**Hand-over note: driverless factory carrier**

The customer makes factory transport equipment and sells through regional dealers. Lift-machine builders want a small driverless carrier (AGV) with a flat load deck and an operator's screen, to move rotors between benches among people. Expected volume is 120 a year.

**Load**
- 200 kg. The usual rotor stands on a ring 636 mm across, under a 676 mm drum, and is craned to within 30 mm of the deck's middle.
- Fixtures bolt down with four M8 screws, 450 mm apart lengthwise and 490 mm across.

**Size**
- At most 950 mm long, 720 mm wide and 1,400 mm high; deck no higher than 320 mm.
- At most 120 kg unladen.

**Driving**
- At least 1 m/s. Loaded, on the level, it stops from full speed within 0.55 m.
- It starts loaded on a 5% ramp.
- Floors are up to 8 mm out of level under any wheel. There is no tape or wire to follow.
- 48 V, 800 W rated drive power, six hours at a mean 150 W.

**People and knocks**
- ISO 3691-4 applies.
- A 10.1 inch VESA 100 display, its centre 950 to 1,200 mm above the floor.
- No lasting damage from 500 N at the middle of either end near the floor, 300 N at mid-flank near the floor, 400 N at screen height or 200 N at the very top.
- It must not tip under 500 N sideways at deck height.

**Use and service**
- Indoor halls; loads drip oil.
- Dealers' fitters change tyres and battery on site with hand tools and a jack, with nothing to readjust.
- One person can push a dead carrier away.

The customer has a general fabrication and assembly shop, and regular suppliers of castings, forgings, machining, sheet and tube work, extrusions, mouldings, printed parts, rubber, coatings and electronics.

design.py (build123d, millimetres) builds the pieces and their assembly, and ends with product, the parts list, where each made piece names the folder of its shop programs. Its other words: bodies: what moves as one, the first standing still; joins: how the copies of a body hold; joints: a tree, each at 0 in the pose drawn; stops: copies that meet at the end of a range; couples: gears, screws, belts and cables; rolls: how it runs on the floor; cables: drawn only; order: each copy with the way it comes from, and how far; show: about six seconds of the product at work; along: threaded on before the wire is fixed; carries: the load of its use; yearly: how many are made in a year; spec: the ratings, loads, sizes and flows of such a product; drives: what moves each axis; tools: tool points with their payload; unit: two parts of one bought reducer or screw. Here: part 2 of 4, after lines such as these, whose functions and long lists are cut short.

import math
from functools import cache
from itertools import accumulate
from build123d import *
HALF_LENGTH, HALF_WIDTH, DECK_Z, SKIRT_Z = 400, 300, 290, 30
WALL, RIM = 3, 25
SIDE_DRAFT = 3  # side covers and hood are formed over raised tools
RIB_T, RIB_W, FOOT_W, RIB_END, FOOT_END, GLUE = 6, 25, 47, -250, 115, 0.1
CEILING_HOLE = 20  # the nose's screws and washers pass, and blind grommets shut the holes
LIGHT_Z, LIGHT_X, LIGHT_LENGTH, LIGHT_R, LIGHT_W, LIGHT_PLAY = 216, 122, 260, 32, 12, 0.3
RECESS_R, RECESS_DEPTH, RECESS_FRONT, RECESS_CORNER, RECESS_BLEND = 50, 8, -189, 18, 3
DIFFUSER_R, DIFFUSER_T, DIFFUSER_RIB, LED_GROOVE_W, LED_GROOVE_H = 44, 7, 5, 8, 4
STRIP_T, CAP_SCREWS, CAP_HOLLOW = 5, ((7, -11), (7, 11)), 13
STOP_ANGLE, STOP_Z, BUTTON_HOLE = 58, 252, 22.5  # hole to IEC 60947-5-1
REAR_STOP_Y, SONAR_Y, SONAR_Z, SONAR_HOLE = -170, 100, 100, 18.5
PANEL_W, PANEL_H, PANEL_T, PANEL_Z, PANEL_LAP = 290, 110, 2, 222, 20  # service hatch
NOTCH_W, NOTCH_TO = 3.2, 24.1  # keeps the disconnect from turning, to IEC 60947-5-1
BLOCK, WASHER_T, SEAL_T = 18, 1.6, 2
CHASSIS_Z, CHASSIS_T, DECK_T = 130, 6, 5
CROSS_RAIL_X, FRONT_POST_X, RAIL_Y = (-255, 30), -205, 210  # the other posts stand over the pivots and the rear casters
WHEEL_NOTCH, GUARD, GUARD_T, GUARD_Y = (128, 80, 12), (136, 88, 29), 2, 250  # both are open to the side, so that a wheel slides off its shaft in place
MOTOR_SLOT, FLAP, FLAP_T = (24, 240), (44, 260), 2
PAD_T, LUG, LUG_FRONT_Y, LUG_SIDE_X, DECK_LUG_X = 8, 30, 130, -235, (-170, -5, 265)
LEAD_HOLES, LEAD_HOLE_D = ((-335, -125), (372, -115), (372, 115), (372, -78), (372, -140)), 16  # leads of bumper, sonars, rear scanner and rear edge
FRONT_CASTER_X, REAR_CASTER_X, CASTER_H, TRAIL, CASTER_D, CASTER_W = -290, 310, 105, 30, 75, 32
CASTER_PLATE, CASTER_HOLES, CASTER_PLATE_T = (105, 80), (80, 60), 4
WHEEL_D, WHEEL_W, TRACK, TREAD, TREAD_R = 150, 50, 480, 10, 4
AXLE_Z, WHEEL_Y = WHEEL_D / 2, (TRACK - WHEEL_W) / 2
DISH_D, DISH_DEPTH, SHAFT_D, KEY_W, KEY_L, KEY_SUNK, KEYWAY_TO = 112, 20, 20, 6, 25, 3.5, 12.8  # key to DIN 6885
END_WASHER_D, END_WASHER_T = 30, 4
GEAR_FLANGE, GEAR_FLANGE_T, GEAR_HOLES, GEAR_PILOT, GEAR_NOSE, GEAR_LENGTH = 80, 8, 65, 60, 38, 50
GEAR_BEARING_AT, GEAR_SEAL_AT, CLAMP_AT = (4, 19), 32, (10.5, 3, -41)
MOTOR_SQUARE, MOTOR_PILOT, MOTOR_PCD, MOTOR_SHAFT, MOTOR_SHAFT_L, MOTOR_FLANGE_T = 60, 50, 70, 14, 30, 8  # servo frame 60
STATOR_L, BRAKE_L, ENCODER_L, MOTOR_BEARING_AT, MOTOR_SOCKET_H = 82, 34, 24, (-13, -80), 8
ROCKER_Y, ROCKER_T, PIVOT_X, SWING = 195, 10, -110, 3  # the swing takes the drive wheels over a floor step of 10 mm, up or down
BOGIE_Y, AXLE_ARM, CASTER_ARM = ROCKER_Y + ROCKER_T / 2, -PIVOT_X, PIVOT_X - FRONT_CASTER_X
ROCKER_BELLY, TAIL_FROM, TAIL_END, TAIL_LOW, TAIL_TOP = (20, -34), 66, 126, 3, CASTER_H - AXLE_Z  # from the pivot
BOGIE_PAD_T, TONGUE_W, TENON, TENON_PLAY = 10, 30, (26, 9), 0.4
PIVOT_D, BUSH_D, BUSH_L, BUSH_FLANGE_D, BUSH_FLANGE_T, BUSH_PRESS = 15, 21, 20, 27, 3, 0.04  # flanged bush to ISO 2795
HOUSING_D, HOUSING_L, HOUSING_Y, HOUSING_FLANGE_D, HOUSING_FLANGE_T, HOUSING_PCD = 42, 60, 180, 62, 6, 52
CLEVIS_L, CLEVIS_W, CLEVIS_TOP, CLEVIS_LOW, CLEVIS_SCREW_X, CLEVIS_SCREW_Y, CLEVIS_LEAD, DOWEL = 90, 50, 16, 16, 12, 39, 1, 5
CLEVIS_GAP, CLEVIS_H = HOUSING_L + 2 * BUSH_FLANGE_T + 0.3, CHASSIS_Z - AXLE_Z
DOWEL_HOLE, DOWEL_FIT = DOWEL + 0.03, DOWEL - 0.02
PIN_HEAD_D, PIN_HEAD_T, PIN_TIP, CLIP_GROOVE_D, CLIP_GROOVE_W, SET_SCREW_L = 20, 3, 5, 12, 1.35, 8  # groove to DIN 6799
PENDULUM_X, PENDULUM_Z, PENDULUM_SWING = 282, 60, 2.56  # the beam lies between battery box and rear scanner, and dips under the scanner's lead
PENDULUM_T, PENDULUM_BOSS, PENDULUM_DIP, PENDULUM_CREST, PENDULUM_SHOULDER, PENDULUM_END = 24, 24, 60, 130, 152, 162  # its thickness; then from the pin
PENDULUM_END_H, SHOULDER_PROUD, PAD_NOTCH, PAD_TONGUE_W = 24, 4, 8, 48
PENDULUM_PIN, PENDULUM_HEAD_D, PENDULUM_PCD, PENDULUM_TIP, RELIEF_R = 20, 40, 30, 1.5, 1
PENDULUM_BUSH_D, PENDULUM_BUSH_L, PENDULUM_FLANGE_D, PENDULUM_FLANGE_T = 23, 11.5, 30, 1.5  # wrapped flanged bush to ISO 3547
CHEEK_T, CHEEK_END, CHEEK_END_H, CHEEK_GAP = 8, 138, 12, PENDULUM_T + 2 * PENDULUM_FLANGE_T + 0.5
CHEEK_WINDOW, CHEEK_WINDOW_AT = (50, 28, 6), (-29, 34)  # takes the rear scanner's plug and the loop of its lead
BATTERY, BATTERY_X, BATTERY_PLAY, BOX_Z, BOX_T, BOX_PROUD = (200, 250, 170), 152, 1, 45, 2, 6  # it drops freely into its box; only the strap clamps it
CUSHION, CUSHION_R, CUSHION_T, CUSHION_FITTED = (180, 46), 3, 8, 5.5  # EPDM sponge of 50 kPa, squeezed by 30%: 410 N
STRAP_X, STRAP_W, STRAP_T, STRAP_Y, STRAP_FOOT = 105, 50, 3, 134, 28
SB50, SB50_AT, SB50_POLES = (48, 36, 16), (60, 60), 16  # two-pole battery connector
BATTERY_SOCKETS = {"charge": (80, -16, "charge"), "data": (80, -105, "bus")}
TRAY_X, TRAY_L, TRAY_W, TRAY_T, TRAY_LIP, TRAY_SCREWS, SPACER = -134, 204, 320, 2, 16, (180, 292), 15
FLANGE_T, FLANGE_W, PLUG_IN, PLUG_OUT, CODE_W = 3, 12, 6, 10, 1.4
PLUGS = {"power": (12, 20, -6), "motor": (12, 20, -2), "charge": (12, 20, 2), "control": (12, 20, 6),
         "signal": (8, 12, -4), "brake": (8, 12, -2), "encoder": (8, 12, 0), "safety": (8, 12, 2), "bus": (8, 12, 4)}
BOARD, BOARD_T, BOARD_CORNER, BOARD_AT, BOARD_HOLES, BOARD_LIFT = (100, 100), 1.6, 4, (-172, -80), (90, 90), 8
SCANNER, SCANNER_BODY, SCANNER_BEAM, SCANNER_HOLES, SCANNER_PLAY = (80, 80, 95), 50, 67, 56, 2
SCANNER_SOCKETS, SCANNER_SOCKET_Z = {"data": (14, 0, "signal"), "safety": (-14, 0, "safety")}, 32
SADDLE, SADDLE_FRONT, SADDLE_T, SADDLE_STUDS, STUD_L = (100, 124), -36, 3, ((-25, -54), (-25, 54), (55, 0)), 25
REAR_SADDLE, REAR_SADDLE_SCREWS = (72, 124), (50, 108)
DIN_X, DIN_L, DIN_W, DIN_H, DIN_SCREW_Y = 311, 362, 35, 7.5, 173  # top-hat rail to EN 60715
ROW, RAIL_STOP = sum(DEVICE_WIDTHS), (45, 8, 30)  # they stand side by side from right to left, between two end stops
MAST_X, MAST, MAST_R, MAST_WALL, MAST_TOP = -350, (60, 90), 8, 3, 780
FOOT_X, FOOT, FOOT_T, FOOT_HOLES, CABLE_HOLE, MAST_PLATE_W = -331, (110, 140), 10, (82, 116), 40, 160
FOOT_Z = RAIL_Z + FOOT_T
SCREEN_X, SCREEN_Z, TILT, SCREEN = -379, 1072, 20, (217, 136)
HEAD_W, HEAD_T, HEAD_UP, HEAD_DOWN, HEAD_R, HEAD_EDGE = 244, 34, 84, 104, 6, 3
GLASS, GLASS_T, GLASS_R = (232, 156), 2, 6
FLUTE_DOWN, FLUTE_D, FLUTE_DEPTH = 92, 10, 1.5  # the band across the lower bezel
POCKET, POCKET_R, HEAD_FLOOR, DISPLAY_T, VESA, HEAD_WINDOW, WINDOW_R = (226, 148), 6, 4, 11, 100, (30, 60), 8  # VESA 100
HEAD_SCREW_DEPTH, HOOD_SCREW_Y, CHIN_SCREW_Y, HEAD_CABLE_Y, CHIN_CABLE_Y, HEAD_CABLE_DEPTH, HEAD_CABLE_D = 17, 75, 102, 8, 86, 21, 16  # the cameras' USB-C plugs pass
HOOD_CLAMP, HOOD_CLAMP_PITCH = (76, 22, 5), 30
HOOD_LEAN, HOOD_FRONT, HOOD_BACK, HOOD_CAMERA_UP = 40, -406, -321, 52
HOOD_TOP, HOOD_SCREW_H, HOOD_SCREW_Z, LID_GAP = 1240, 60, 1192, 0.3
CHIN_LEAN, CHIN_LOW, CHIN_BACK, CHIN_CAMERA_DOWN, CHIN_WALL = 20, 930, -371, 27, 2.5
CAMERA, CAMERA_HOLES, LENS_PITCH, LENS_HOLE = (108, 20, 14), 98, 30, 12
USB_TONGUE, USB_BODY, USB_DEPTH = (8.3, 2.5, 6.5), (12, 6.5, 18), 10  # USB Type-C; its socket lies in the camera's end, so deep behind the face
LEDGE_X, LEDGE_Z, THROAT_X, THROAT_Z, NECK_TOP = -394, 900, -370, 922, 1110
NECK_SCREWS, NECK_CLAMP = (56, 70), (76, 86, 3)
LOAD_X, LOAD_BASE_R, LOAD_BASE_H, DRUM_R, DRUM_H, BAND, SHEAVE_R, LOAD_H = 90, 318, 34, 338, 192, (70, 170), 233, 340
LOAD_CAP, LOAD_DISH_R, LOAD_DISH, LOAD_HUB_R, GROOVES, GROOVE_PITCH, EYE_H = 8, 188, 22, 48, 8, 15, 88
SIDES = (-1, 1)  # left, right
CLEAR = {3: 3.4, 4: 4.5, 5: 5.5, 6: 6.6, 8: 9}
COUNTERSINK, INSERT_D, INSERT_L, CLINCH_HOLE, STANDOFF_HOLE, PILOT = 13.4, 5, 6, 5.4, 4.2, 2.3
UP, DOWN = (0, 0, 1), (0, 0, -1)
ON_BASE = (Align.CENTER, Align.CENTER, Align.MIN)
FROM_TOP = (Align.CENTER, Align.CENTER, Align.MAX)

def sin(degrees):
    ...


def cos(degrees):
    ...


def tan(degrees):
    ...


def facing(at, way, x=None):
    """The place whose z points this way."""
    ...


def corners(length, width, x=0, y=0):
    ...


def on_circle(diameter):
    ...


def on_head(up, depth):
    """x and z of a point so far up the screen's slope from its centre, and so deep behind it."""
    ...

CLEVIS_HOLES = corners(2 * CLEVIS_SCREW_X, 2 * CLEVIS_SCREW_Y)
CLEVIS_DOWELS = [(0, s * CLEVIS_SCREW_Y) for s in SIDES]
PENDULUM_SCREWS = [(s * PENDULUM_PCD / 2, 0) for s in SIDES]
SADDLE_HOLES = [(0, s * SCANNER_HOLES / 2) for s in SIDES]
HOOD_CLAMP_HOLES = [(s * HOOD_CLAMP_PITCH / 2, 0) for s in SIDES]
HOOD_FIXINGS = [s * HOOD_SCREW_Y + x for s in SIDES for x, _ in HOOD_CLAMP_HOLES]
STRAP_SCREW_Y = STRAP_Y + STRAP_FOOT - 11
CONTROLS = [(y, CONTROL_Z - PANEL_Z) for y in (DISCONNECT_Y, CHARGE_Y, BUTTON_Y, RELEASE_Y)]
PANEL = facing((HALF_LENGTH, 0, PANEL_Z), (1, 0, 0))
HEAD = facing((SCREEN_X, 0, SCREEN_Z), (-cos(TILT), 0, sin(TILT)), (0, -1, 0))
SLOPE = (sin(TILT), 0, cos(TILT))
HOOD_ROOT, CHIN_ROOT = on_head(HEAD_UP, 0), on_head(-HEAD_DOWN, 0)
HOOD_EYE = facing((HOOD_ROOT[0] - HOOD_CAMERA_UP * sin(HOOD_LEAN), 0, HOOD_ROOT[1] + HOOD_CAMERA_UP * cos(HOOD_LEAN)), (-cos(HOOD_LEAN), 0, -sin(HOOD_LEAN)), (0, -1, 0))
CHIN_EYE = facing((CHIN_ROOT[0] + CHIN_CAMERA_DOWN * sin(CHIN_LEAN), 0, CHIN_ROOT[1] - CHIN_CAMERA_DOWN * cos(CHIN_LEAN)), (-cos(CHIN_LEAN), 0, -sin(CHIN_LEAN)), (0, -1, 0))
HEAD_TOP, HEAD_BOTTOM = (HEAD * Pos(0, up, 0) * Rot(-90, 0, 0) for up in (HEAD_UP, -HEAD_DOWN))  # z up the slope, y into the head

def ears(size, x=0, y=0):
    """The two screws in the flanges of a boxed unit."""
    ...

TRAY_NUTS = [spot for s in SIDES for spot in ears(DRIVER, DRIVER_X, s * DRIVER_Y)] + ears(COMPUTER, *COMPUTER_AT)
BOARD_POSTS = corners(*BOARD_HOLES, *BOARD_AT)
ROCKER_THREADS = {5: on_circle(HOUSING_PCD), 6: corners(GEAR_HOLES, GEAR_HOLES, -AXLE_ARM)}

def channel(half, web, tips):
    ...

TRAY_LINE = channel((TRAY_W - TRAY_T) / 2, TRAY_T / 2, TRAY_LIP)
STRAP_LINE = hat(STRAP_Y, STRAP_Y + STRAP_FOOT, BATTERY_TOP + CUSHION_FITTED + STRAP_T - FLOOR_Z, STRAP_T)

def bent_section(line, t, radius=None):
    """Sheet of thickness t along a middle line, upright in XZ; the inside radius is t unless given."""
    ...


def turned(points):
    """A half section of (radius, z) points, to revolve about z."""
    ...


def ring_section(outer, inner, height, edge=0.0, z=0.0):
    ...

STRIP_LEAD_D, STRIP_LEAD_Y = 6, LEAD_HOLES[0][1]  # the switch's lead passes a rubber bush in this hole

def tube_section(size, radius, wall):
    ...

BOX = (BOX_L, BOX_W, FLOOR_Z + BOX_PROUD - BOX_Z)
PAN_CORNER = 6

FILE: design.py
def pan(length, width, height, t, open_side=False):
    """Four walls bent up from a floor, or three with the side at +y open."""
    across, end = channel((width - t) / 2, t / 2, height), width / 2 - PAN_CORNER
    if open_side:
        across, end = [*across[:2], (width / 2, t / 2)], width / 2
    with BuildPart() as part:
        extrude(Pos(0, end, 0) * bent_section(channel((length - t) / 2, t / 2, height), t), amount=end + width / 2 - PAN_CORNER, dir=(0, -1, 0))
        extrude(Rot(0, 0, 90) * bent_section(across, t), amount=length / 2 - PAN_CORNER, both=True)
    return part.part


def make_battery_box():
    return pan(*BOX, BOX_T)


def make_wheel_guard():
    """Welded upside down over a wheel's notch, open toward the side cover; the sealer in its corners is not drawn"""
    return pan(*GUARD, GUARD_T, open_side=True)


# Each motor lead's place along the motor, and its diameter.
MOTOR_LEADS = {"motor": (-45, 7), "brake": (-STATOR_L - BRAKE_L / 2, 4), "encoder": (-STATOR_L - BRAKE_L - ENCODER_L / 2, 5)}


def make_motor_flap():
    """Shuts the slot over the motors; the knife slits that let the plugs through are not drawn"""
    with BuildPart() as flap:
        with BuildSketch():
            RectangleRounded(*FLAP, 6)
            for at, d in MOTOR_LEADS.values():
                with Locations(*[(0, s * (ROCKER_Y - GEAR_LENGTH + at)) for s in SIDES]):
                    Circle((d + 1) / 2, mode=Mode.SUBTRACT)
        extrude(amount=FLAP_T)
    return flap.part


def make_battery_strap():
    with BuildPart() as strap:
        extrude(bent_section(STRAP_LINE, STRAP_T), amount=STRAP_W / 2, both=True)
        with Locations(*[(s * STRAP_SCREW_Y, 0) for s in SIDES]):
            Hole(CLEAR[6] / 2)
    return strap.part


def make_battery_pad():
    with BuildPart() as pad:
        with BuildSketch():
            RectangleRounded(*CUSHION, CUSHION_R)
        extrude(amount=CUSHION_T)
    return pad.part


# The tray lies with its width along x; these are its holes, as diameter and places.
TRAY_HOLES = [(d, [(y, TRAY_X - x) for x, y in places]) for d, places in ((CLEAR[5], corners(*TRAY_SCREWS, TRAY_X)), (CLINCH_HOLE, TRAY_NUTS), (STANDOFF_HOLE, BOARD_POSTS))]


def make_tray():
    with BuildPart() as tray:
        extrude(bent_section(TRAY_LINE, TRAY_T), amount=TRAY_L / 2, both=True)
        for d, places in TRAY_HOLES:
            with Locations(*places):
                Hole(d / 2)
    return tray.part


def make_scanner_saddle():
    """It hangs between nuts on three screws, which level the front scanner's beam."""
    with BuildPart() as saddle:
        with BuildSketch():
            with Locations((SADDLE_FRONT, 0)):
                RectangleRounded(*SADDLE, 8, align=(Align.MIN, Align.CENTER))
            for d, places in ((CLEAR[5], SADDLE_STUDS), (CLEAR[4], SADDLE_HOLES)):
                with Locations(*places):
                    Circle(d / 2, mode=Mode.SUBTRACT)
        extrude(amount=SADDLE_T)
    return saddle.part


def make_rear_saddle():
    """It lies against the chassis, behind the pendulum's rear cheek."""
    with BuildPart() as saddle:
        with BuildSketch():
            RectangleRounded(*REAR_SADDLE, 8)
            for d, places in ((CLEAR[5], corners(*REAR_SADDLE_SCREWS)), (CLEAR[4], SADDLE_HOLES)):
                with Locations(*places):
                    Circle(d / 2, mode=Mode.SUBTRACT)
        extrude(amount=SADDLE_T)
    return saddle.part


def make_interface_board():
    with BuildPart() as board:
        with BuildSketch():
            RectangleRounded(*BOARD, BOARD_CORNER)
            with Locations(*corners(*BOARD_HOLES)):
                Circle(1.6, mode=Mode.SUBTRACT)
        extrude(amount=BOARD_T)
    return board.part


# ==== Drives and bogies

TENON_X = (TAIL_FROM + TAIL_END) / 2


def rocker_outline():
    """The pivot is at the origin, the axle along -x; the tail carries the bogie pad, which a tenon locates."""
    half = GEAR_FLANGE / 2
    with BuildSketch() as outline:
        Polygon((-AXLE_ARM - half, -half), (half - AXLE_ARM, -half), ROCKER_BELLY, (TAIL_END, TAIL_LOW), (TAIL_END, TAIL_TOP), (TAIL_FROM, TAIL_TOP),
                (half - AXLE_ARM, half), (-AXLE_ARM - half, half), align=None)
        fillet(outline.vertices().filter_by(lambda corner: corner.X < TAIL_FROM or corner.Y < TAIL_TOP), 6)
        with Locations((TENON_X, TAIL_TOP)):
            Rectangle(*TENON, align=(Align.CENTER, Align.MIN))
    return outline.sketch


def make_rocker():
    with BuildPart() as rocker:
        extrude(rocker_outline(), amount=ROCKER_T, dir=UP)
        for d, places in [(HOUSING_D, [(0, 0)]), (GEAR_PILOT, [(-AXLE_ARM, 0)]), *ROCKER_THREADS.items()]:
            with Locations(*places):
                Hole(d / 2)
        chamfer([e for e in rocker.edges().filter_by(GeomType.CIRCLE) if round(2 * e.radius) in (HOUSING_D, GEAR_PILOT)], 0.3)
    return rocker.part


def bogie_pad_outline():
    """About the caster's axis; the tongue lies on the rocker's tail."""
    x, y, tip = CASTER_PLATE[0] / 2, CASTER_PLATE[1] / 2, TAIL_FROM - CASTER_ARM
    with BuildSketch() as outline:
        Polygon((tip, -TONGUE_W / 2), (-x, -y), (x, -y), (x, y), (-x, y), (tip, TONGUE_W / 2), align=None)
        fillet(outline.vertices(), 8)
        with Locations((TENON_X - CASTER_ARM, 0)):
            Rectangle(TENON[0] + TENON_PLAY, ROCKER_T + TENON_PLAY, mode=Mode.SUBTRACT)
    return outline.sketch


def make_bogie_pad():
    with BuildPart() as pad:
        extrude(bogie_pad_outline(), amount=BOGIE_PAD_T, dir=UP)
        with Locations(*corners(*CASTER_HOLES)):
            Hole(8 / 2)
    return pad.part


HOUSING_FIT, HOUSING_FLANGE_AT, LEAD_IN = HOUSING_D - 0.03, ROCKER_Y + ROCKER_T - HOUSING_Y, 0.5


def make_pivot_housing():
    out, bore, flange, c = HOUSING_FIT / 2, BUSH_D / 2, HOUSING_FLANGE_D / 2, LEAD_IN
    low, high, top = HOUSING_FLANGE_AT, HOUSING_FLANGE_AT + HOUSING_FLANGE_T, HOUSING_L
    with BuildPart() as housing:
        revolve(turned([(bore + c, 0), (out - c, 0), (out, c), (out, low), (flange, low), (flange, high), (out, high), (out, top - c), (out - c, top),
                        (bore + c, top), (bore, top - c), (bore, c)]), Axis.Z)
        with Locations(*on_circle(HOUSING_PCD)):
            Hole(CLEAR[5] / 2)
    return housing.part


PIN_D, PIN_GROOVE_AT, PIN_L = PIVOT_D - 0.04, CLEVIS_L + 0.2, CLEVIS_L + PIN_TIP


def make_pivot_pin():
    """The head bears on z = 0."""
    r, head, groove, c = PIN_D / 2, PIN_HEAD_D / 2, CLIP_GROOVE_D / 2, LEAD_IN
    with BuildPart() as pin:
        revolve(turned([(0, -PIN_L), (r - 1, -PIN_L), (r, 1 - PIN_L), (r, -PIN_GROOVE_AT - CLIP_GROOVE_W), (groove, -PIN_GROOVE_AT - CLIP_GROOVE_W),
                        (groove, -PIN_GROOVE_AT), (r, -PIN_GROOVE_AT), (r, 0), (head, 0), (head, PIN_HEAD_T - c), (head - c, PIN_HEAD_T), (0, PIN_HEAD_T)]), Axis.Z)
    return pin.part


CLEVIS_THREAD, CLEVIS_DRILL, DOWEL_L, DOWEL_IN = 17, 21, 12, 7


def drill_section(d, depth, tap=None, thread=0):
    """A blind hole down from z = 0 that ends in the drill's point, tapped if given."""
    mouth = [(tap / 2, 0), (tap / 2, -thread), (d / 2, -thread)] if tap else [(d / 2, 0)]
    return turned([(0, 0), *mouth, (d / 2, -depth), (0, -depth - d / 2 / tan(59))])


def blind_hole(*sizes):
    with BuildPart() as hole:
        revolve(drill_section(*sizes), Axis.Z)
    return hole.part


def make_clevis():
    """The pin lies along y through the origin; a set screw from below keeps it from turning."""
    with BuildPart() as clevis:
        with BuildSketch(Plane.XZ) as side:
            with Locations((0, -CLEVIS_LOW)):
                Rectangle(CLEVIS_W, CLEVIS_LOW + CLEVIS_H, align=(Align.CENTER, Align.MIN))
            Circle(PIVOT_D / 2, mode=Mode.SUBTRACT)
        extrude(amount=CLEVIS_L / 2, both=True)
        with Locations((0, 0, CLEVIS_H - CLEVIS_TOP)):
            Box(2 * CLEVIS_W, CLEVIS_GAP, 2 * CLEVIS_H, align=FROM_TOP, mode=Mode.SUBTRACT)
        chamfer([e for e in clevis.edges().filter_by(GeomType.CIRCLE) if abs(e.arc_center.Y) > CLEVIS_L / 2 - 1], 0.3)
        chamfer(clevis.edges().filter_by(Axis.X).group_by(Axis.Z)[0].sort_by(Axis.Y)[1:3], CLEVIS_LEAD)
        with Locations((0, CLEVIS_SCREW_Y, 0)):
            Cylinder(6 / 2, CLEVIS_LOW, align=FROM_TOP, mode=Mode.SUBTRACT)
        with Locations(*[(x, y, CLEVIS_H) for x, y in CLEVIS_HOLES]):
            add(blind_hole(5, CLEVIS_DRILL, 6, CLEVIS_THREAD), mode=Mode.SUBTRACT)
        with Locations(*[(x, y, CLEVIS_H) for x, y in CLEVIS_DOWELS]):
            add(blind_hole(4.8, DOWEL_IN + 3, DOWEL_FIT, DOWEL_IN), mode=Mode.SUBTRACT)
    return clevis.part


HUB_D = WHEEL_D - 2 * TREAD


def make_wheel_hub():
    """The dish opens at z = 0, over the gearbox's nose."""
    out, dish, bore, c = HUB_D / 2, DISH_D / 2, SHAFT_D / 2, LEAD_IN
    with BuildPart() as hub:
        revolve(turned([(dish + 1, 0), (out, 0), (out, WHEEL_W), (bore, WHEEL_W), (bore, DISH_DEPTH + c), (bore + c, DISH_DEPTH), (dish, DISH_DEPTH), (dish, 1)]), Axis.Z)
        Box(KEYWAY_TO, KEY_W, WHEEL_W, align=(Align.MIN, Align.CENTER, Align.MIN), mode=Mode.SUBTRACT)
    return hub.part


def make_tread():
    with BuildPart() as tread:
        revolve(ring_section(WHEEL_D, HUB_D, WHEEL_W), Axis.Z)
        fillet(tread.edges().filter_by(GeomType.CIRCLE).group_by(SortBy.RADIUS)[-1], TREAD_R)
    return tread.part


def make_end_washer():
    with BuildPart() as washer:
        revolve(ring_section(END_WASHER_D, CLEAR[6], END_WASHER_T), Axis.Z)
    return washer.part


# ==== Rear pendulum
# Beam and cheeks are drawn about the pin, with x across the robot and y up.

def both_halves(half):
    return [*half, *((-x, y) for x, y in reversed(half))]


def pendulum_outline():
    """Each end has a seat for a caster pad, and a shoulder that locates it."""
    seat = CASTER_H - PENDULUM_Z
    crest = seat + PAD_T + SHOULDER_PROUD
    with BuildSketch() as outline:
        Polygon(*both_halves([(PENDULUM_BOSS, -PENDULUM_BOSS), (PENDULUM_END, seat - PENDULUM_END_H), (PENDULUM_END, seat), (PENDULUM_SHOULDER, seat),
                              (PENDULUM_SHOULDER, crest), (PENDULUM_CREST, crest), (PENDULUM_DIP, PENDULUM_BOSS)]), align=None)
        fillet(outline.vertices().filter_by(lambda corner: abs(corner.X) < PENDULUM_SHOULDER or corner.Y < seat), 12)
    return outline.sketch


def make_pendulum_beam():
    with BuildPart() as beam:
        extrude(pendulum_outline(), amount=PENDULUM_T, dir=UP)
        Hole(PENDULUM_BUSH_D / 2)
        chamfer([e for e in beam.edges().filter_by(GeomType.CIRCLE) if round(2 * e.radius) == PENDULUM_BUSH_D], LEAD_IN)
    return beam.part


def pad_outline():
    """About the caster's axis; the tongue lies on the beam's seat, and its notch takes the shoulder. The left pad is the right one turned over."""
    x, y, beam, tip = CASTER_PLATE[0] / 2, CASTER_PLATE[1] / 2, PENDULUM_X - REAR_CASTER_X, PENDULUM_SHOULDER - PAD_NOTCH - RAIL_Y
    with BuildSketch() as pad:
        Polygon((-x, tip), (PAD_TONGUE_W - x, tip), (x, -y), (x, y), (-x, y), align=None)
        fillet(pad.vertices(), 8)
        with Locations((beam, tip)):
            Rectangle(PENDULUM_T + TENON_PLAY, 2 * PAD_NOTCH + TENON_PLAY, mode=Mode.SUBTRACT)
    return pad.sketch


def make_caster_pad():
    with BuildPart() as pad:
        extrude(pad_outline(), amount=PAD_T, dir=UP)
        with Locations(*corners(*CASTER_HOLES)):
            Hole(8 / 2)
    return pad.part


def cheek_outline(window=False):
    """Welded across the chassis' underside, the cheeks carry the load from the corner posts in to the pin."""
    top = CHASSIS_Z - PENDULUM_Z
    with BuildSketch() as outline:
        Polygon(*both_halves([(PENDULUM_BOSS, -PENDULUM_BOSS), (CHEEK_END, top - CHEEK_END_H), (CHEEK_END, top)]), align=None)
        fillet(outline.vertices().filter_by(lambda corner: corner.Y < top), 12)
        if window:
            with Locations(CHEEK_WINDOW_AT):
                RectangleRounded(*CHEEK_WINDOW, mode=Mode.SUBTRACT)
    return outline.sketch


def make_front_cheek():
    with BuildPart() as cheek:
        extrude(cheek_outline(), amount=CHEEK_T, dir=UP)
        Hole(PENDULUM_PIN / 2)
    return cheek.part


def make_rear_cheek():
    with BuildPart() as cheek:
        extrude(cheek_outline(window=True), amount=CHEEK_T, dir=UP)
        with Locations((0, 0, CHEEK_T)):
            CounterSinkHole(PENDULUM_PIN / 2, PENDULUM_PIN / 2 + LEAD_IN, counter_sink_angle=90)
        with Locations(*PENDULUM_SCREWS):
            Hole(5 / 2)
    return cheek.part


PENDULUM_FIT, PENDULUM_PIN_L = PENDULUM_PIN - 0.04, CHEEK_GAP + 2 * CHEEK_T + PENDULUM_TIP


def make_pendulum_pin():
    """The head bears on z = 0; two screws through it hold the pin in and keep it from turning."""
    r, head, c = PENDULUM_FIT / 2, PENDULUM_HEAD_D / 2, LEAD_IN
    with BuildPart() as pin:
        revolve(turned([(0, -PENDULUM_PIN_L), (r - 1, -PENDULUM_PIN_L), (r, 1 - PENDULUM_PIN_L), (r, 0), (head, 0), (head, PIN_HEAD_T - c), (head - c, PIN_HEAD_T), (0, PIN_HEAD_T)]), Axis.Z)
        with Locations((0, 0, -RELIEF_R)):
            Torus(r, RELIEF_R, mode=Mode.SUBTRACT)
        with Locations(*PENDULUM_SCREWS):
            Hole(CLEAR[5] / 2)
    return pin.part


# ==== Mast and head

MAST_L = MAST_TOP - FOOT_Z - FOOT_T


def make_mast():
    with BuildPart() as mast:
        extrude(tube_section(MAST, MAST_R, MAST_WALL), amount=MAST_L)
    return mast.part


def make_mast_foot():
    with BuildPart() as foot:
        with BuildSketch():
            RectangleRounded(*FOOT, 10)
            with Locations(*corners(*FOOT_HOLES)):
                Circle(CLEAR[8] / 2, mode=Mode.SUBTRACT)
            with Locations((MAST_X - FOOT_X, 0)):
                Circle(CABLE_HOLE / 2, mode=Mode.SUBTRACT)
        extrude(amount=FOOT_T)
    return foot.part


def behind_head(x=None, z=None, depth=HEAD_T):
    """The point at this x or z on the slope that lies so deep behind the screen."""
    x0, z0 = on_head(0, depth)
    return (x, z0 + (x - x0) / tan(TILT)) if z is None else (x0 + (z - z0) * tan(TILT), z)


def side_view(points):
    with BuildSketch(Plane.XZ) as view:
        Polygon(*points, align=None)
    return view.sketch


def neck_profile(inset=0.0):
    """The neck's front, from the mast over the ledge and the throat up the screen's slope."""
    points = [Vector(p) for p in ((MAST_X - MAST[0] / 2, MAST_TOP), (LEDGE_X, LEDGE_Z), (THROAT_X, THROAT_Z), behind_head(x=THROAT_X), behind_head(z=NECK_TOP))]
    inward = [(b - a).normalized().cross(Vector(UP)) for a, b in zip(points, points[1:])]
    return [tuple(p + (m + n) * inset / (1 + m.dot(n)))[:2] for p, m, n in zip(points, inward[:1] + inward, inward + inward[-1:])]


NECK_BACK, NECK_FRONT_W = MAST_X + MAST[0] / 2, MAST[1] - 2 * MAST_WALL
NECK_LINE = neck_profile(MAST_WALL / 2)


def make_neck():
    """A channel with the mast's section; its two sides are cut to the neck's profile."""
    with BuildPart() as neck:
        extrude(Pos(NECK_BACK - MAST[0], 0, MAST_TOP) * tube_section((2 * MAST[0], MAST[1]), MAST_R, MAST_WALL), amount=NECK_TOP - MAST_TOP, dir=UP)
        extrude(side_view([*neck_profile(), (NECK_BACK, NECK_TOP), (NECK_BACK, MAST_TOP)]), amount=MAST[1], both=True, mode=Mode.INTERSECT)
    return neck.part


def make_neck_front():
    """Welded between the neck's sides; the screen sits on its slope."""
    with BuildPart() as front:
        extrude(bent_section(NECK_LINE, MAST_WALL), amount=NECK_FRONT_W / 2, both=True)
        with BuildSketch(Plane(HEAD).offset(-HEAD_T)):
            RectangleRounded(*HEAD_WINDOW, WINDOW_R)
            with Locations(*corners(*NECK_SCREWS)):
                Circle(CLINCH_HOLE / 2)
        extrude(amount=MAST_WALL + 1, both=True, mode=Mode.SUBTRACT)
    return front.part


def head_outline():
    with BuildSketch() as outline:
        with Locations((0, (HEAD_UP - HEAD_DOWN) / 2)):
            RectangleRounded(HEAD_W, HEAD_UP + HEAD_DOWN, HEAD_R)
    return outline.sketch


REBATE = (GLASS[0] + 1, GLASS[1] + 1, GLASS_R + 0.5)

# Holes in the housing's top (+1) and bottom (-1) wall: wall, place across, depth behind the face, diameter.
HEAD_WALL_HOLES = [*((1, x, HEAD_SCREW_DEPTH, INSERT_D) for x in HOOD_FIXINGS), *((1, s * CHIN_SCREW_Y, HEAD_SCREW_DEPTH, 10) for s in SIDES),
                   *((-1, s * CHIN_SCREW_Y, HEAD_SCREW_DEPTH, CLEAR[4]) for s in SIDES),
                   (1, HEAD_CABLE_Y, HEAD_SCREW_DEPTH, HEAD_CABLE_D), (-1, -CHIN_CABLE_Y, HEAD_CABLE_DEPTH, HEAD_CABLE_D)]


def make_screen_housing():
    """Its face is at z = 0, the screen's centre at the origin."""
    with BuildPart() as housing:
        extrude(head_outline(), amount=-HEAD_T)
        fillet(housing.edges().group_by(Axis.Z)[-1], HEAD_EDGE)
        for size, depth in ((REBATE, GLASS_T + 0.5), ((*POCKET, POCKET_R), HEAD_T - HEAD_FLOOR), ((*HEAD_WINDOW, WINDOW_R), HEAD_T)):
            with BuildSketch():
                RectangleRounded(*size)
            extrude(amount=-depth, mode=Mode.SUBTRACT)
        with Locations((0, -FLUTE_DOWN, FLUTE_D / 2 - FLUTE_DEPTH)):
            Cylinder(FLUTE_D / 2, HEAD_W, rotation=(0, 90, 0), mode=Mode.SUBTRACT)
        with Locations(*corners(VESA, VESA), *corners(*NECK_SCREWS)):
            Hole(CLEAR[4] / 2)
        for wall, x, depth, d in HEAD_WALL_HOLES:
            with Locations(facing((x, 0, -depth), (0, wall, 0))):
                Cylinder(d / 2, HEAD_DOWN + 1, align=ON_BASE, mode=Mode.SUBTRACT)
    return housing.part


def make_neck_clamp():
    """Spreads the neck screws' pull over the housing's floor"""
    with BuildPart() as clamp:
        with BuildSketch():
            RectangleRounded(*NECK_CLAMP[:2], 6)
            RectangleRounded(*HEAD_WINDOW, WINDOW_R, mode=Mode.SUBTRACT)
            with Locations(*corners(*NECK_SCREWS)):
                Circle(CLEAR[4] / 2, mode=Mode.SUBTRACT)
        extrude(amount=NECK_CLAMP[2])
    return clamp.part


# Holes for a camera's two lenses, its projector and its two screws, as diameter and place across.
CAMERA_WAYS = [*((LENS_HOLE, n * LENS_PITCH) for n in (-1, 0, 1)), *((CLEAR[3], s * CAMERA_HOLES / 2) for s in SIDES)]
HOOD_FLOOR_HOLES = [*((CLEAR[4], x, HEAD_SCREW_DEPTH) for x in HOOD_FIXINGS), (HEAD_CABLE_D, HEAD_CABLE_Y, HEAD_SCREW_DEPTH)]
HOOD_SCREWS = corners(HEAD_W - 2 * (WALL + GLUE) - BLOCK - 0.5, HOOD_SCREW_H)


def camera_window():
    with BuildSketch() as window:
        for d, x in CAMERA_WAYS:
            with Locations((x, 0)):
                Circle(d / 2)
    return window.sketch


def hood_body(inset=0.0, past=0.0):
    """The hood's solid form, or with inset the room inside it."""
    walls = [((HOOD_BACK, 0, HOOD_TOP), (sin(SIDE_DRAFT), 0, -cos(SIDE_DRAFT))), (HEAD_TOP.position, SLOPE), (HOOD_EYE.position, -HOOD_EYE.z_axis.direction),
             *(((HOOD_BACK, s * HEAD_W / 2, 0), (sin(SIDE_DRAFT), -s * cos(SIDE_DRAFT), 0)) for s in SIDES)]
    with BuildPart() as body:
        with Locations((HOOD_BACK + past, 0, HOOD_TOP)):
            Box(HOOD_BACK + past - HOOD_FRONT - inset, 2 * HEAD_W, 2 * HEAD_W, align=(Align.MAX, Align.CENTER, Align.CENTER))
        for point, inward in walls:
            split(bisect_by=Plane(point, z_dir=inward).offset(inset), keep=Keep.TOP)
        fillet([e for e in body.edges() if e.center().X < HOOD_BACK + past - 1], HEAD_R - inset)
    return body.part


def make_hood():
    """Leans out over the screen, so that its camera sees the floor ahead; open at the back."""
    with BuildPart() as hood:
        add(hood_body())
        add(hood_body(WALL, 5), mode=Mode.SUBTRACT)
        extrude(HOOD_EYE * camera_window(), amount=WALL + 1, both=True, mode=Mode.SUBTRACT)
        for d, x, depth in HOOD_FLOOR_HOLES:
            with Locations(HEAD_TOP * Pos(x, depth)):
                Cylinder(d / 2, 2 * WALL + 1, mode=Mode.SUBTRACT)
    return hood.part


def make_hood_clamp():
    """Holds the hood's floor down as far as its side wall"""
    with BuildPart() as clamp:
        with BuildSketch():
            RectangleRounded(*HOOD_CLAMP[:2], 4)
            with Locations(*HOOD_CLAMP_HOLES):
                Circle(CLEAR[4] / 2, mode=Mode.SUBTRACT)
        extrude(amount=HOOD_CLAMP[2])
    return clamp.part


HOOD_LID_LOW = HOOD_ROOT[1] - (HOOD_BACK - HOOD_ROOT[0]) * tan(TILT) + 1


def make_hood_lid():
    with BuildPart() as lid:
        with BuildSketch() as outline:
            with Locations((0, HOOD_LID_LOW - HOOD_SCREW_Z)):
                Rectangle(HEAD_W, HOOD_TOP - HOOD_LID_LOW, align=(Align.CENTER, Align.MIN))
            fillet(outline.vertices(), HEAD_R)
            with Locations(*HOOD_SCREWS):
                Circle(CLEAR[4] / 2, mode=Mode.SUBTRACT)
        extrude(amount=WALL)
    return lid.part


def chin_body(inset=0.0, past=0.0):
    """The camera housing's solid form, or with inset the room inside it."""
    with BuildPart() as body:
        with Locations((CHIN_BACK - inset, 0, CHIN_LOW + inset)):
            Box(HEAD_DOWN, HEAD_W - 2 * inset, HEAD_DOWN, align=(Align.MAX, Align.CENTER, Align.MIN))
        split(bisect_by=Plane(CHIN_EYE).offset(-inset), keep=Keep.BOTTOM)
        split(bisect_by=Plane(HEAD_BOTTOM).offset(past), keep=Keep.BOTTOM)
        top = body.faces().filter_by(Plane(HEAD_BOTTOM))[0].edges()
        fillet([e for e in body.edges() if e not in top], HEAD_R - 1 - inset)
    return body.part


def make_camera_housing():
    """Hangs under the screen; open at the top, with a strip along the back that shuts it behind the screen."""
    bosses = [HEAD_BOTTOM * Pos(s * CHIN_SCREW_Y, HEAD_SCREW_DEPTH) for s in SIDES]
    with BuildPart() as housing:
        with Locations(*bosses):
            Cylinder(INSERT_D + 0.5, HEAD_T, align=FROM_TOP)
        with Locations(HEAD_BOTTOM * Pos(0, HEAD_T - CHIN_WALL)):
            Box(HEAD_W, HEAD_T, CHIN_WALL, align=(Align.CENTER, Align.MIN, Align.MAX))
        add(chin_body(), mode=Mode.INTERSECT)
        add(chin_body() - chin_body(CHIN_WALL, 1))
        extrude(CHIN_EYE * camera_window(), amount=CHIN_WALL + 1, both=True, mode=Mode.SUBTRACT)
        with Locations(*bosses):
            Cylinder(INSERT_D / 2, 2 * (INSERT_L + 2), mode=Mode.SUBTRACT)
    return housing.part


# ==== Bought: fasteners and bearings

def hexagon(across_flats):
    with BuildSketch() as outline:
        RegularPolygon(across_flats / 2, 6, major_radius=False)
    return outline.sketch


@cache
def screw(name):
    """A standard screw by its name; the head bears on z = 0, a countersunk one or a set screw ends there."""
    kind, size = name.split()
    d, length = map(float, size.lstrip("M").split("x"))
    r = d / 2
    tip = [(r - 0.1 * d, -length), (r, 0.1 * d - length)]
    if kind == "TAPPING":
        tip, head = [(0.1 * d, -length), (r, 0.8 * d - length)], [(r, 0), (2.75, 0), (2.75, 1.4), (1.8, 2.4), (0, 2.4)]
    elif kind == "ISO4762":
        a = {3: 5.5, 4: 7, 5: 8.5, 6: 10, 8: 13}[d] / 2
        head = [(r, 0), (a, 0), (a, 0.9 * d), (a - 0.1 * d, d), (0, d)]
    elif kind == "ISO4026":
        head = [(r, 0), (0, 0)]
    elif kind == "ISO10642":
        head = [(r, r - COUNTERSINK / 2), (COUNTERSINK / 2, 0), (0, 0)]
    else:
        head = [(r, 0), (0.95 * d, 0), (0.95 * d, 0.1 * d), (0.8 * d, 0.3 * d), (0.45 * d, 0.55 * d), (0, 0.55 * d)]
    with BuildPart() as part:
        revolve(turned([(0, -length), *tip, *head]), Axis.Z)
        extrude(Pos(0, 0, head[-1][1]) * hexagon({"ISO4762": 0.8, "ISO4026": 0.5}.get(kind, 0.62) * d), amount=0.4 * d, dir=DOWN, mode=Mode.SUBTRACT)
    return part.part


@cache
def ring(outer, inner, height, z=0.0):
    with BuildPart() as part:
        revolve(ring_section(outer, inner, height, z=z), Axis.Z)
    return part.part


@cache
def nut(d, across_flats, height, collar=0):
    with BuildPart() as part:
        extrude(hexagon(across_flats), amount=height)
        if collar:
            Cylinder(across_flats / 2 - 0.5, height + collar, align=ON_BASE)
        Hole(d / 2)
    return part.part


@cache
def stepped(*steps):
    """A solid of round steps, each (diameter, from z, to z)."""
    with BuildPart() as part:
        for d, low, high in steps:
            with Locations((0, 0, low)):
                Cylinder(d / 2, high - low, align=ON_BASE)
    return part.part


def make_clinch_nut():
    with BuildPart() as part:
        add(stepped((7.9, 0, 2), (CLINCH_HOLE, -0.9, 0)))
        Hole(4 / 2)
    return part.part


def make_clip():
    with BuildPart() as clip:
        add(ring(23, CLIP_GROOVE_D, 1.3))
        Box(24, 10.4, 3, align=(Align.MIN, Align.CENTER, Align.CENTER), mode=Mode.SUBTRACT)
    return clip.part


def make_spacer():
    with BuildPart() as spacer:
        extrude(hexagon(8), amount=SPACER)
        Cylinder(5 / 2, 6, align=FROM_TOP)
        with Locations((0, 0, SPACER)):
            Hole(5 / 2, 10)
    return spacer.part


def flanged_bush(bore, outside, length, flange_d, flange_t):
    """The flange bears on z = 0; the outside is drawn as it is before it is pressed in."""
    r, out, flange, tip, c = bore / 2, (outside + BUSH_PRESS) / 2, flange_d / 2, flange_t - length, LEAD_IN
    with BuildPart() as bush:
        revolve(turned([(r + c, tip), (out - c, tip), (out, tip + c), (out, 0), (flange, 0), (flange, flange_t), (r + c, flange_t), (r, flange_t - c), (r, tip + c)]), Axis.Z)
    return bush.part


def make_pivot_bush():
    return flanged_bush(PIVOT_D, BUSH_D, BUSH_L, BUSH_FLANGE_D, BUSH_FLANGE_T)


def make_pendulum_bush():
    return flanged_bush(PENDULUM_PIN, PENDULUM_BUSH_D, PENDULUM_BUSH_L, PENDULUM_FLANGE_D, PENDULUM_FLANGE_T)


def make_grommet(wall=CHASSIS_T):
    with BuildPart() as grommet:
        add(stepped((LEAD_HOLE_D + 2, -1.5, 0), (LEAD_HOLE_D, 0, wall), (LEAD_HOLE_D + 4, wall, wall + 1.5)))
        Hole(5 / 2)
    return grommet.part


def make_blind_grommet():
    return stepped((CEILING_HOLE + 2, -1.5, 0), (CEILING_HOLE, 0, RIB_T), (CEILING_HOLE + 4, RIB_T, RIB_T + 1.5))


def make_lead_bush():
    """Its collar bears on z = 0; the shank is drawn as it is before it is pressed in."""
    with BuildPart() as bush:
        add(stepped((STRIP_LEAD_D + 0.2, -STRIP_T, 0), (STRIP_LEAD_D + 3, 0, 1.5)))
        Hole(3 / 2)
    return bush.part


def make_seal():
    """A lip seal 25 x 40 x 6; the lip is drawn as it is before it goes on the shaft."""
    with BuildPart() as seal:
        revolve(turned([(20.1, 0), (20.1, 6), (12.1, 6), (12.1, 4), (18, 4), (18, 0)]), Axis.Z)
    return seal.part


def key_outline(tight=0.0):
    with BuildSketch(Plane.YZ.offset(SHAFT_D / 2 - KEY_SUNK)) as outline:
        SlotOverall(KEY_L, KEY_W - tight, rotation=90)
    return outline.sketch


def make_key():
    with BuildPart() as key:
        extrude(key_outline(), amount=KEY_W, dir=(1, 0, 0))
    return key.part


# ==== Bought: drives and casters
# Gearbox and motor lie along z, which points outward; x points up.
SHOULDER_AT, CLAMP = WHEEL_Y + DISH_DEPTH - ROCKER_Y, facing(CLAMP_AT, (0, 1, 0))
SHAFT_END, KEY_AT = WHEEL_Y + WHEEL_W - ROCKER_Y - 1, SHOULDER_AT + 2 + KEY_L / 2


def plug_outline(kind, tight=0.0):
    """A plug's section: the cut corner is its key, and the groove keeps it out of the other circuits' sockets."""
    width, length, code = PLUGS[kind]
    with BuildSketch() as outline:
        Rectangle(width - tight, length - tight)
        chamfer(outline.vertices().group_by(Axis.X)[-1].sort_by(Axis.Y)[-1], 2.5)
        with Locations((-width / 2, code)):
            Rectangle(2 * CODE_W, CODE_W, mode=Mode.SUBTRACT)
    return outline.sketch


def sockets(face, table):
    """What a unit's sockets take out of it."""
    with BuildPart() as room:
        for x, y, kind in table.values():
            extrude(face * Pos(x, y) * plug_outline(kind, 0.04), amount=-PLUG_IN)
    return room.part


@cache
def make_plug(kind):
    with BuildPart() as plug:
        extrude(Pos(0, 0, -PLUG_IN) * plug_outline(kind), amount=PLUG_IN + PLUG_OUT)
        chamfer(plug.edges().group_by(Axis.Z)[0], 0.4)
    return plug.part


def motor_outline(relieved=False):
    """The flange's square; the body is relieved at its corners for the screws."""
    with BuildSketch() as outline:
        Rectangle(MOTOR_SQUARE, MOTOR_SQUARE)
        chamfer(outline.vertices(), 12 if relieved else 3.5)
        if relieved:
            with Locations(*on_circle(MOTOR_PCD)):
                Circle(5, mode=Mode.SUBTRACT)
    return outline.sketch


def make_gearbox_housing():
    with BuildPart() as housing:
        with BuildSketch():
            RectangleRounded(GEAR_FLANGE, GEAR_FLANGE, 7.5)
            with Locations(*corners(GEAR_HOLES, GEAR_HOLES)):
                Circle(CLEAR[6] / 2, mode=Mode.SUBTRACT)
        extrude(amount=-GEAR_FLANGE_T)
        add(stepped((GEAR_PILOT - 0.03, 0, GEAR_NOSE), (68, -36, -GEAR_FLANGE_T)))
        extrude(Pos(0, 0, -GEAR_LENGTH) * motor_outline(), amount=14)
        add(stepped((MOTOR_PILOT, -GEAR_LENGTH, 3.5 - GEAR_LENGTH), (32, -GEAR_LENGTH, -32), (56, -32, 0), (40, 0, GEAR_NOSE),
                    *((47, z, z + 12) for z in GEAR_BEARING_AT)), mode=Mode.SUBTRACT)
        with Locations(*[(x, y, -GEAR_LENGTH) for x, y in on_circle(MOTOR_PCD)]):
            Cylinder(5 / 2, 12, align=ON_BASE, mode=Mode.SUBTRACT)
        with Locations(CLAMP):  # way for the key to the clamp screw
            Cylinder(4, MOTOR_SQUARE, align=ON_BASE, mode=Mode.SUBTRACT)
    return housing.part


def make_gearbox_output():
    """Planet carrier and wheel shaft."""
    with BuildPart() as shaft:
        add(stepped((52, -14, -2), (24.94, -2, SHOULDER_AT), (SHAFT_D - 0.03, SHOULDER_AT, SHAFT_END)))
        chamfer(shaft.edges().group_by(Axis.Z)[-1], LEAD_IN)
        extrude(Pos(0, 0, KEY_AT) * key_outline(0.03), amount=KEY_W, dir=(1, 0, 0), mode=Mode.SUBTRACT)
        with Locations((0, 0, SHAFT_END)):
            Hole(6 / 2, 16)
    return shaft.part


def make_gearbox_input():
    """Clamping hub and sun pinion."""
    with BuildPart() as sun:
        add(stepped((28, -46, -18), (12, -18, -14.5)))
        add(stepped((MOTOR_SHAFT, -46, MOTOR_SHAFT_L - GEAR_LENGTH + 0.5)), mode=Mode.SUBTRACT)
        with Locations((0, 0, -46)):
            Box(MOTOR_SQUARE, 1.5, 16, align=(Align.MIN, Align.CENTER, Align.MIN), mode=Mode.SUBTRACT)
        add(CLAMP * stepped((8, 0, 12), (CLEAR[4], -CLAMP_AT[1], 0), (4, -14, -CLAMP_AT[1])), mode=Mode.SUBTRACT)
    return sun.part


def motor_socket(name):
    return facing((MOTOR_SQUARE / 2 + MOTOR_SOCKET_H, 0, MOTOR_LEADS[name][0]), (1, 0, 0))


def motor_part(name, start, length, rooms):
    """A length of the motor's body with its socket, less its round rooms."""
    with BuildPart() as part:
        extrude(Pos(0, 0, -start) * motor_outline(relieved=True), amount=-length)
        with Locations(motor_socket(name)):
            Box(PLUGS[name][0] + 6, PLUGS[name][1] + 6, MOTOR_SOCKET_H, align=FROM_TOP)
        add(sockets(motor_socket(name), {name: (0, 0, name)}), mode=Mode.SUBTRACT)
        add(stepped(*rooms), mode=Mode.SUBTRACT)
    return part.part


def make_motor_stator():
    with BuildPart() as stator:
        add(motor_part("motor", MOTOR_FLANGE_T, STATOR_L - MOTOR_FLANGE_T, [(31, -STATOR_L, 0)]))
        extrude(motor_outline(), amount=-MOTOR_FLANGE_T)
        add(stepped((MOTOR_PILOT - 0.03, 0, 3)))
        add(stepped((18, -STATOR_L, 3), *((32, z, z + 9) for z in MOTOR_BEARING_AT)), mode=Mode.SUBTRACT)
        with Locations(*on_circle(MOTOR_PCD)):
            Hole(CLEAR[5] / 2)
    return stator.part


def make_motor_rotor():
    with BuildPart() as rotor:
        add(stepped((MOTOR_SHAFT, 3, MOTOR_SHAFT_L), (14.94, -STATOR_L, 3), (30, -68, -16), (10, -STATOR_L - BRAKE_L - 14, -STATOR_L),
                    (44, -STATOR_L - 12, -STATOR_L - 8), (30, -STATOR_L - BRAKE_L - 10, -STATOR_L - BRAKE_L - 9)))
    return rotor.part


def make_motor_brake():
    return motor_part("brake", STATOR_L, BRAKE_L, [(12, -STATOR_L - BRAKE_L, -STATOR_L), (46, -STATOR_L - 12.3, -STATOR_L - 7.7)])


def make_motor_encoder():
    return motor_part("encoder", STATOR_L + BRAKE_L, ENCODER_L, [(40, -STATOR_L - BRAKE_L - 18, -STATOR_L - BRAKE_L)])


CASTER_AXLE = CASTER_D / 2 - CASTER_H


def make_caster_plate():
    """Top plate with the upper race and the king pin."""
    with BuildPart() as plate:
        with BuildSketch():
            RectangleRounded(*CASTER_PLATE, 8)
            with Locations(*corners(*CASTER_HOLES)):
                Circle(CLEAR[8] / 2, mode=Mode.SUBTRACT)
        extrude(amount=-CASTER_PLATE_T)
        add(stepped((66, -11, -CASTER_PLATE_T), (16, -21.2, -11), (34, -25, -21.2)))
    return plate.part


def make_caster_fork():
    with BuildPart() as fork:
        with BuildSketch(Plane.XZ):
            Polygon((-24, -18), (24, -18), (TRAIL + 12, CASTER_AXLE), (TRAIL - 9, CASTER_AXLE - 8), align=None)
            with Locations((TRAIL, CASTER_AXLE)):
                Circle(13)
        extrude(amount=CASTER_W / 2 + 5, both=True)
        Box(200, CASTER_W + 2, 200, mode=Mode.SUBTRACT)
        add(ring(68, 16.1, 10, -21.1))
        with Locations(facing((TRAIL, 0, CASTER_AXLE), (0, 1, 0))):
            add(stepped((12, -17, 17), (15, 21, 24), (15, -24, -21)))
    return fork.part


def make_caster_wheel():
    with BuildPart() as wheel:
        add(ring(CASTER_D, 12.1, CASTER_W, -CASTER_W / 2))
        fillet(wheel.edges().filter_by(GeomType.CIRCLE).group_by(SortBy.RADIUS)[-1], 4)
        for z in (-CASTER_W / 2, CASTER_W / 2 - 3):
            add(ring(56, 32, 3, z), mode=Mode.SUBTRACT)
    return wheel.part



def boxed_unit(size, table, fins=0):
    """A case with two mounting flanges, its sockets on top."""
    with BuildPart() as unit:
        Box(*size, align=ON_BASE)
        fillet(unit.edges().filter_by(Axis.Z), 3)
        Box(size[0] - 10, size[1] + 2 * FLANGE_W, FLANGE_T, align=ON_BASE)
        with Locations(*ears(size)):
            Hole(CLEAR[4] / 2)
        if table:
            add(sockets(Pos(0, 0, size[2]), table), mode=Mode.SUBTRACT)
        if fins:
            with Locations((0, 0, size[2])), GridLocations(6, 1, fins, 1):
                Box(3, size[1] - 12, 6, align=FROM_TOP, mode=Mode.SUBTRACT)
    return unit.part


SB50_MOUTH = Pos(SB50_AT[0], SB50_AT[1] + SB50[0] / 2, BATTERY[2] + SB50[2] / 2) * Rot(0, 0, 90)  # x points out of it


def make_battery():
    with BuildPart() as battery:
        Box(*BATTERY, align=ON_BASE)
        fillet(battery.edges(), 4)
        with Locations(SB50_MOUTH):
            Box(*SB50, align=(Align.MAX, Align.CENTER, Align.CENTER))
            Box(20, SB50[1] - 6, SB50[2] - 6, align=(Align.MAX, Align.CENTER, Align.CENTER), mode=Mode.SUBTRACT)
        add(sockets(Pos(0, 0, BATTERY[2]), BATTERY_SOCKETS), mode=Mode.SUBTRACT)
        with Locations((0, 0, BATTERY[2])):  # lifting handle, over its centre of mass
            Box(16, 120, 32, align=ON_BASE)
            Box(16, 96, 25, align=ON_BASE, mode=Mode.SUBTRACT)
    return battery.part


def make_battery_plug():
    with BuildPart() as plug:
        Box(SB50[0] - 20, *SB50[1:], align=(Align.MIN, Align.CENTER, Align.CENTER))
        fillet(plug.edges().filter_by(Axis.X), 3)
        Box(20, SB50[1] - 5.96, SB50[2] - 5.96, align=(Align.MAX, Align.CENTER, Align.CENTER))
    return plug.part


SCANNER_BACK = facing((SCANNER[0] / 2, 0, SCANNER_SOCKET_Z), (1, 0, 0))


def make_scanner():
    """It looks along -x; the beam turns in the cone above its body."""
    r, top = SCANNER[0] / 2, SCANNER[2]
    with BuildPart() as scanner:
        Box(*SCANNER[:2], SCANNER_BODY, align=ON_BASE)
        fillet(scanner.edges().filter_by(Axis.Z), 6)
        revolve(turned([(0, SCANNER_BODY), (r - 8, SCANNER_BODY), (r - 1, top - 8), (r - 1, top), (0, top)]), Axis.Z)
        add(sockets(SCANNER_BACK, SCANNER_SOCKETS), mode=Mode.SUBTRACT)
        with Locations(*SADDLE_HOLES):
            Cylinder(4 / 2, 9, align=ON_BASE, mode=Mode.SUBTRACT)
    return scanner.part


def make_din_rail():
    with BuildPart() as rail:
        Box(27, DIN_L, DIN_H, align=ON_BASE)
        with Locations((0, 0, DIN_H)):
            Box(DIN_W, DIN_L, 1, align=FROM_TOP)
            Box(25, DIN_L, DIN_H - 1, align=FROM_TOP, mode=Mode.SUBTRACT)
        with Locations(*[(0, s * DIN_SCREW_Y) for s in SIDES]):
            Hole(CLEAR[5] / 2)
    return rail.part


TERMINAL_IN, TERMINAL_DEPTH = 8, 3


@cache
def rail_device(width, length, shoulder, height, lever=False):
    """Clips on the rail, whose top is z = 0; a terminal strip lies in each shoulder."""
    with BuildPart() as device:
        with Locations((0, 0, -4)):
            Box(length, width, shoulder + 4, align=ON_BASE)
        Box(length / 2, width, height, align=ON_BASE)
        Box(DIN_W, width, 1, align=FROM_TOP, mode=Mode.SUBTRACT)
        Box(28, width, 4, align=FROM_TOP, mode=Mode.SUBTRACT)
        with Locations(*[(s * (length / 2 - TERMINAL_IN), 0, shoulder) for s in SIDES]):
            Box(11, width - 3, TERMINAL_DEPTH, align=FROM_TOP, mode=Mode.SUBTRACT)
        if lever:
            with Locations((0, 0, height)):
                Box(8, width - 8, 9, align=ON_BASE)
    return device.part


def make_rail_stop():
    with BuildPart() as stop:
        with Locations((0, 0, -4)):
            Box(*RAIL_STOP, align=ON_BASE)
        Box(DIN_W, RAIL_STOP[1], 1, align=FROM_TOP, mode=Mode.SUBTRACT)
        Box(28, RAIL_STOP[1], 4, align=FROM_TOP, mode=Mode.SUBTRACT)
    return stop.part


BUTTON_L, SONAR_L, DISCONNECT = 34, 42, (44, 44, 36)


STOP_BACK, STOP_SOCKETS = Pos(0, 0, -BUTTON_L) * Rot(180, 0, 0), {"lead": (0, 0, "safety")}


def make_stop_button():
    """Its lead is plugged in from above once the cover is on, so it needs no slack."""
    with BuildPart() as button:
        add(stepped((22, -BUTTON_L, 0), (30, 0, 6)))
        add(sockets(STOP_BACK, STOP_SOCKETS), mode=Mode.SUBTRACT)
    return button.part


def make_stop_head():
    with BuildPart() as head:
        add(stepped((20, 6, 12), (40, 12, 23)))
        fillet(head.edges().group_by(Axis.Z)[-1], 7)
    return head.part


def make_disconnect_knob():
    with BuildPart() as knob:
        add(stepped((22, -14, 0), (48, 0, 12)))
        with Locations((0, 0, 12)):
            Box(12, 44, 12, align=ON_BASE)
        fillet(knob.edges().group_by(Axis.Z)[-1], 3)
    return knob.part


def make_disconnect():
    with BuildPart() as switch:
        Box(*DISCONNECT, align=FROM_TOP)
        Hole(22 / 2, 14)
        with Locations((0, NOTCH_TO - BUTTON_HOLE / 2 - 0.3)):  # nib for the panel's notch
            Box(NOTCH_W - 0.4, 1.3, PANEL_T - 0.3, align=(Align.CENTER, Align.MAX, Align.MIN))
    return switch.part


def make_charge_socket():
    with BuildPart() as socket:
        add(stepped((22, -BUTTON_L, 0), (30, 0, 10)))
        add(stepped((34, 3, 14)))  # its cap, shut
    return socket.part


def make_release_switch():
    with BuildPart() as switch:
        add(stepped((22, -BUTTON_L, 0), (28, 0, 8)))
        with Locations((0, 0, 8)):  # keyway
            Box(2, 9, 12, align=FROM_TOP, mode=Mode.SUBTRACT)
    return switch.part


DISPLAY_BACK, DISPLAY_SOCKETS = Pos(0, 0, -GLASS_T - DISPLAY_T) * Rot(180, 0, 0), {"lead": (0, 0, "signal")}


def make_display():
    """Touch glass, body and VESA bosses; the glass lies flush with z = 0."""
    with BuildPart() as display:
        with BuildSketch():
            RectangleRounded(*GLASS, GLASS_R)
        extrude(amount=-GLASS_T)
        with BuildSketch(Plane.XY.offset(-GLASS_T)):
            RectangleRounded(POCKET[0] - 2, POCKET[1] - 2, POCKET_R)
        extrude(amount=-DISPLAY_T)
        Box(*SCREEN, 3, align=FROM_TOP, mode=Mode.SUBTRACT)
        add(sockets(DISPLAY_BACK, DISPLAY_SOCKETS), mode=Mode.SUBTRACT)
        with Locations(*corners(VESA, VESA)):
            add(ring(12, 4, HEAD_T - HEAD_FLOOR - GLASS_T - DISPLAY_T, HEAD_FLOOR - HEAD_T))
    return display.part


def make_display_panel():
    with BuildPart() as panel:
        Box(*SCREEN, 3, align=FROM_TOP)
    return panel.part


CAMERA_SOCKET = facing((-CAMERA[0] / 2, 0, -USB_DEPTH), (-1, 0, 0))


def usb_tongue(tight=0.0):
    with BuildSketch() as outline:
        SlotOverall(USB_TONGUE[0] - tight, USB_TONGUE[1] - tight)
    return outline.sketch


def make_camera_plug():
    with BuildPart() as plug:
        with BuildSketch():
            RectangleRounded(*USB_BODY[:2], 2)
        extrude(amount=USB_BODY[2])
        extrude(usb_tongue(), amount=-USB_TONGUE[2])
    return plug.part


def make_camera():
    with BuildPart() as camera:
        with BuildSketch():
            RectangleRounded(*CAMERA[:2], 4)
        extrude(amount=-CAMERA[2])
        with Locations(*[(s * CAMERA_HOLES / 2, 0) for s in SIDES]):
            Hole(3 / 2, 7)
        with GridLocations(LENS_PITCH, 1, 3, 1):  # two lenses and the projector
            add(stepped((10, 0, 2)))
        extrude(CAMERA_SOCKET * usb_tongue(0.04), amount=-USB_TONGUE[2], mode=Mode.SUBTRACT)
    return camera.part


# ==== The load

def make_load_rotor():
    top, core = LOAD_H, SHEAVE_R - 20
    with BuildPart() as rotor:
        revolve(turned([(DRUM_R - 40, LOAD_BASE_H), (DRUM_R - 10, LOAD_BASE_H), (DRUM_R - 3, LOAD_BASE_H + 10), (DRUM_R - 3, BAND[0]), (DRUM_R - 20, BAND[0]), (DRUM_R - 20, BAND[1]),
                        (DRUM_R, BAND[1]), (DRUM_R, DRUM_H - 3), (DRUM_R - 3, DRUM_H), (core, DRUM_H), (core, top - LOAD_CAP), (SHEAVE_R + 3, top - LOAD_CAP),
                        (SHEAVE_R + 3, top - 2), (SHEAVE_R, top), (LOAD_DISH_R, top), (LOAD_DISH_R - 12, top - LOAD_DISH), (0, top - LOAD_DISH),
                        (0, top - LOAD_DISH - 15), (core - 15, top - LOAD_DISH - 15), (core - 15, DRUM_H - 15), (DRUM_R - 40, DRUM_H - 15)]), Axis.Z)
        with Locations((0, 0, top)), PolarLocations(LOAD_DISH_R + 11, 12):
            Hole(6, 10)
    return rotor.part


def make_load_sheave():
    height = LOAD_H - LOAD_CAP - DRUM_H
    with BuildPart() as sheave:
        with BuildSketch(Plane.XZ):
            with Locations((SHEAVE_R, DRUM_H + height / 2)):
                Rectangle(20, height, align=(Align.MAX, Align.CENTER))
                with GridLocations(1, GROOVE_PITCH, 1, GROOVES):
                    Circle(5.5, mode=Mode.SUBTRACT)
        revolve(axis=Axis.Z)
    return sheave.part


def make_load_eye():
    low = LOAD_H - LOAD_DISH
    with BuildPart() as eye:
        add(stepped((2 * LOAD_HUB_R, low, low + 8), (12, low, low + EYE_H - 14)))
        with Locations((0, 0, low + EYE_H)):
            Torus(14, 4.5, rotation=(90, 0, 0))
    return eye.part


# ==== Where things stand

def on_axle(side, y):
    """On the drive axle, z outward and x up."""
    return facing((0, side * y, AXLE_Z), (0, side, 0), UP)


def on_pivot(side, y):
    return facing((PIVOT_X, side * y, AXLE_Z), (0, side, 0))


def on_pendulum(along):
    """On the pendulum's pin, so far behind the beam's middle; z points back and y up."""
    return facing((PENDULUM_X + along, 0, PENDULUM_Z), (1, 0, 0))


def standing(places, z, way=UP):
    return [facing((x, y, z), way) for x, y in places]


FLIP = Rot(180, 0, 0)
GEARBOXES = [on_axle(s, ROCKER_Y) for s in SIDES]
MOTORS = [on_axle(s, ROCKER_Y - GEAR_LENGTH) for s in SIDES]
PIVOT_BUSHES = [place for s in SIDES for place in (on_pivot(s, HOUSING_Y) * FLIP, on_pivot(s, HOUSING_Y + HOUSING_L))]
LIGHTS = [facing((LIGHT_X, s * (HALF_WIDTH - RECESS_DEPTH - WALL), LIGHT_Z), (0, s, 0)) for s in SIDES]
LIGHT_BOARDS = [place * Pos(0, 0, -DIFFUSER_T - BOARD_T) for place in LIGHTS]
SONARS = [facing((HALF_LENGTH, s * SONAR_Y, SONAR_Z), (1, 0, 0)) for s in SIDES]
DISCONNECT_AT, CHARGE_AT, BUTTON_AT, RELEASE_AT = (PANEL * Pos(y, z, PANEL_T) for y, z in CONTROLS)
BATTERY_AT = Pos(BATTERY_X, 0, BOX_Z + BOX_T)
BATTERY_PLUG_AT = BATTERY_AT * SB50_MOUTH
